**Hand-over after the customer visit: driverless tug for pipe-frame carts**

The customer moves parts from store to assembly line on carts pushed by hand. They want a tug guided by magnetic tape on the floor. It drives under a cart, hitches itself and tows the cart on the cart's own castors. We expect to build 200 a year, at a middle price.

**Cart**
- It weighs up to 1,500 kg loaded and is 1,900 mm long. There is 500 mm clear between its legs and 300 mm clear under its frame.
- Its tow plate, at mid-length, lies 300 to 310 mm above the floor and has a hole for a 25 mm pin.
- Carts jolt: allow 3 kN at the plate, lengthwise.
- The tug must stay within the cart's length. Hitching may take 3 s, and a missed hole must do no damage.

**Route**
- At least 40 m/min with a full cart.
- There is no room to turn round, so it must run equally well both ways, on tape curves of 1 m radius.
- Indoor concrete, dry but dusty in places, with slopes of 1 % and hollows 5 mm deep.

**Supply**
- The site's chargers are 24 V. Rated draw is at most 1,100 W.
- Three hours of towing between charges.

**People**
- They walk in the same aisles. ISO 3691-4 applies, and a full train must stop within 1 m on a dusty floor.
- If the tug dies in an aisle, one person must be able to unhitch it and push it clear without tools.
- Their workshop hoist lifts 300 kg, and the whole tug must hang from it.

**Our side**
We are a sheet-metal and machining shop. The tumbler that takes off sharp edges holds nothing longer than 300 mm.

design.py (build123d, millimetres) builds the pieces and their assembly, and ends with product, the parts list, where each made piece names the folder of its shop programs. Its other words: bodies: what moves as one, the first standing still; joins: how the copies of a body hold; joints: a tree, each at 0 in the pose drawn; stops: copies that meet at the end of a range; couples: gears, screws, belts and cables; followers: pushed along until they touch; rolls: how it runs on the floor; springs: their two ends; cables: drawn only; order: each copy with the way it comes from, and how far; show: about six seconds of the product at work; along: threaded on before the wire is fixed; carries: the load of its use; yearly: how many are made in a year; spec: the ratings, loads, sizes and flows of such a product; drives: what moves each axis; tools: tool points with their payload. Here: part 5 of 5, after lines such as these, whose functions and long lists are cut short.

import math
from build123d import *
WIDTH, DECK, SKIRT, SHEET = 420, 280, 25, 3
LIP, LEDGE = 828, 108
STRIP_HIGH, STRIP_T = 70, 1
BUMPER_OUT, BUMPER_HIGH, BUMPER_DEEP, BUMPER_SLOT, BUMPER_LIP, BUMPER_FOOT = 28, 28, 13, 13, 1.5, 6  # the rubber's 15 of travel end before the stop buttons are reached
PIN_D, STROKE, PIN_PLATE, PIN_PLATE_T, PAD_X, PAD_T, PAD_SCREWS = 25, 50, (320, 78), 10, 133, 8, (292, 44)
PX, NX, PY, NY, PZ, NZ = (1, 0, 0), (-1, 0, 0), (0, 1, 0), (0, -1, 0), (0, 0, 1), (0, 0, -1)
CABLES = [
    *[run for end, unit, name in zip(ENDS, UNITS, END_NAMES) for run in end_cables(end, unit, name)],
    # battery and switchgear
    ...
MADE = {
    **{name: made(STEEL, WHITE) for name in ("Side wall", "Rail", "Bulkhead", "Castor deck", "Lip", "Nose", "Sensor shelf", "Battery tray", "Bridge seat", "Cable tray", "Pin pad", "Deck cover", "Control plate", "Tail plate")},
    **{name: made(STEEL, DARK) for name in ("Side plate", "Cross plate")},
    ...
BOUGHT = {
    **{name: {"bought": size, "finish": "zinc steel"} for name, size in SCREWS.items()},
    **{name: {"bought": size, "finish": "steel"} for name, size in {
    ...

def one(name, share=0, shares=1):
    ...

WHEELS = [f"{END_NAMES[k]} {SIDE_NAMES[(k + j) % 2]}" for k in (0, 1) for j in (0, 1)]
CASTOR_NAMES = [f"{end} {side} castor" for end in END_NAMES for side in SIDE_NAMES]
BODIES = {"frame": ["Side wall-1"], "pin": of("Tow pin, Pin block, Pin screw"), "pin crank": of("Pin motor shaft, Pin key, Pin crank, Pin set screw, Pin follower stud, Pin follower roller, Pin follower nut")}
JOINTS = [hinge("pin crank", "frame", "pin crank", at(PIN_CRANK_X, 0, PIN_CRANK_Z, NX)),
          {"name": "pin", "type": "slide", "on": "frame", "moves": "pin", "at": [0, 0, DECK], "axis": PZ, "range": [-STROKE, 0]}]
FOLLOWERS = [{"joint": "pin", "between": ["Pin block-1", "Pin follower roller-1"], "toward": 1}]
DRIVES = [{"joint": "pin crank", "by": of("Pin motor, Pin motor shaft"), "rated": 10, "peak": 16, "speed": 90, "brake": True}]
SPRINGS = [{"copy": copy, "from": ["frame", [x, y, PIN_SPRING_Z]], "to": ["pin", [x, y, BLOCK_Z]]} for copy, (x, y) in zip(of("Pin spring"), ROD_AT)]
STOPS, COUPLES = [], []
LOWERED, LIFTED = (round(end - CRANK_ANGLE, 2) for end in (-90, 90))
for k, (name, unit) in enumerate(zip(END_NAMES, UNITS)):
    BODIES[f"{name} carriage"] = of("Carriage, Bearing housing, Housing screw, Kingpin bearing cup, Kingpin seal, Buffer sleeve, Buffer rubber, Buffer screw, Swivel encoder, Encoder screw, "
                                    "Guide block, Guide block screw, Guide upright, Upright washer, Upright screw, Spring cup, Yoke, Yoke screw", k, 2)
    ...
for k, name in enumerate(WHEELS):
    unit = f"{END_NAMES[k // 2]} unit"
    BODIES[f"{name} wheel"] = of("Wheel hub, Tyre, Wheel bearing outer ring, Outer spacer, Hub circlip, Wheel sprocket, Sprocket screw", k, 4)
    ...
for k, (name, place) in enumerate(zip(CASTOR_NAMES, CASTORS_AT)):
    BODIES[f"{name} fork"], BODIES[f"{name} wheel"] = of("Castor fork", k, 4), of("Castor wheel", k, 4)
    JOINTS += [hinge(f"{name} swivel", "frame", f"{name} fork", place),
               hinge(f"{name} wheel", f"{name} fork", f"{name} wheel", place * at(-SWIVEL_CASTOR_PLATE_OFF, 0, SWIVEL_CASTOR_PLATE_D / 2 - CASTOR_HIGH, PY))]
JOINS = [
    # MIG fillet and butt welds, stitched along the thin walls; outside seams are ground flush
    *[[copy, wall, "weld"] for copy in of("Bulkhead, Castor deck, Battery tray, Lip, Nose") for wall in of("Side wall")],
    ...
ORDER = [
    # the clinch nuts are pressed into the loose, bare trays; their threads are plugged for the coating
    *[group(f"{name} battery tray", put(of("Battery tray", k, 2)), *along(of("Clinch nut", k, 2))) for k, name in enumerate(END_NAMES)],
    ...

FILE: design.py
product = {
    "name": "Magnetic tape guided tunnel tug (AGV)",
    "yearly": 200,
    "pieces": {**{name: {"folder": name.lower().replace(" ", "_"), **entry} for name, entry in MADE.items()}, **BOUGHT},
    "bodies": BODIES,
    "joins": JOINS,
    "joints": JOINTS,
    "stops": STOPS,
    "couples": COUPLES,
    "followers": FOLLOWERS,
    "springs": SPRINGS,
    "drives": DRIVES,
    "rolls": {"along": NY, "wheels": [*[[f"{name} wheel", one("Tyre", k, 4)] for k, name in enumerate(WHEELS)], *[[f"{name} wheel", one("Castor wheel", k, 4)] for k, name in enumerate(CASTOR_NAMES)]]},
    "tools": [{"on": "Tow pin-1", "at": [0, 0, DECK + STROKE / 2], "payload_kg": 0}],  # rated to tow 1,500 kg, which stands on the cart's own wheels and is no weight on the pin
    "carries": [{"on": ["Tow pin-1"], "newtons": 675, "way": PY}],
    "cables": CABLES,
    "order": ORDER,
    "show": [{"move": {"pin crank": 180}, "seconds": 0.8}, {"light": True, "seconds": 0.3}, {"move": {"roll": 400}, "seconds": 1.2}, {"move": {"pin crank": 360}, "seconds": 0.8},
             {"move": {"roll": 900, "front swivel": 25, "rear swivel": -25}, "seconds": 1.4}, {"move": {"front swivel": -70, "rear swivel": -70}, "seconds": 1},
             {"move": {"front swivel": 0, "rear swivel": 0, "pin crank": 540}, "seconds": 0.8}, {"move": {"front lift": LIFTED, "rear lift": LIFTED}, "seconds": 1}],
    "spec": {"size": [WIDTH + 2 * STRIP_T, 2 * (LIP + BUMPER_OUT), DECK + STROKE], "volts": 24, "watts": 1100,
             "loads": [{"on": "Tow pin-1", "newtons": 3000, "way": PY, "at": [0, 0, DECK + STROKE / 2]}],  # a cart's jolt
             "grams": 200000},
}
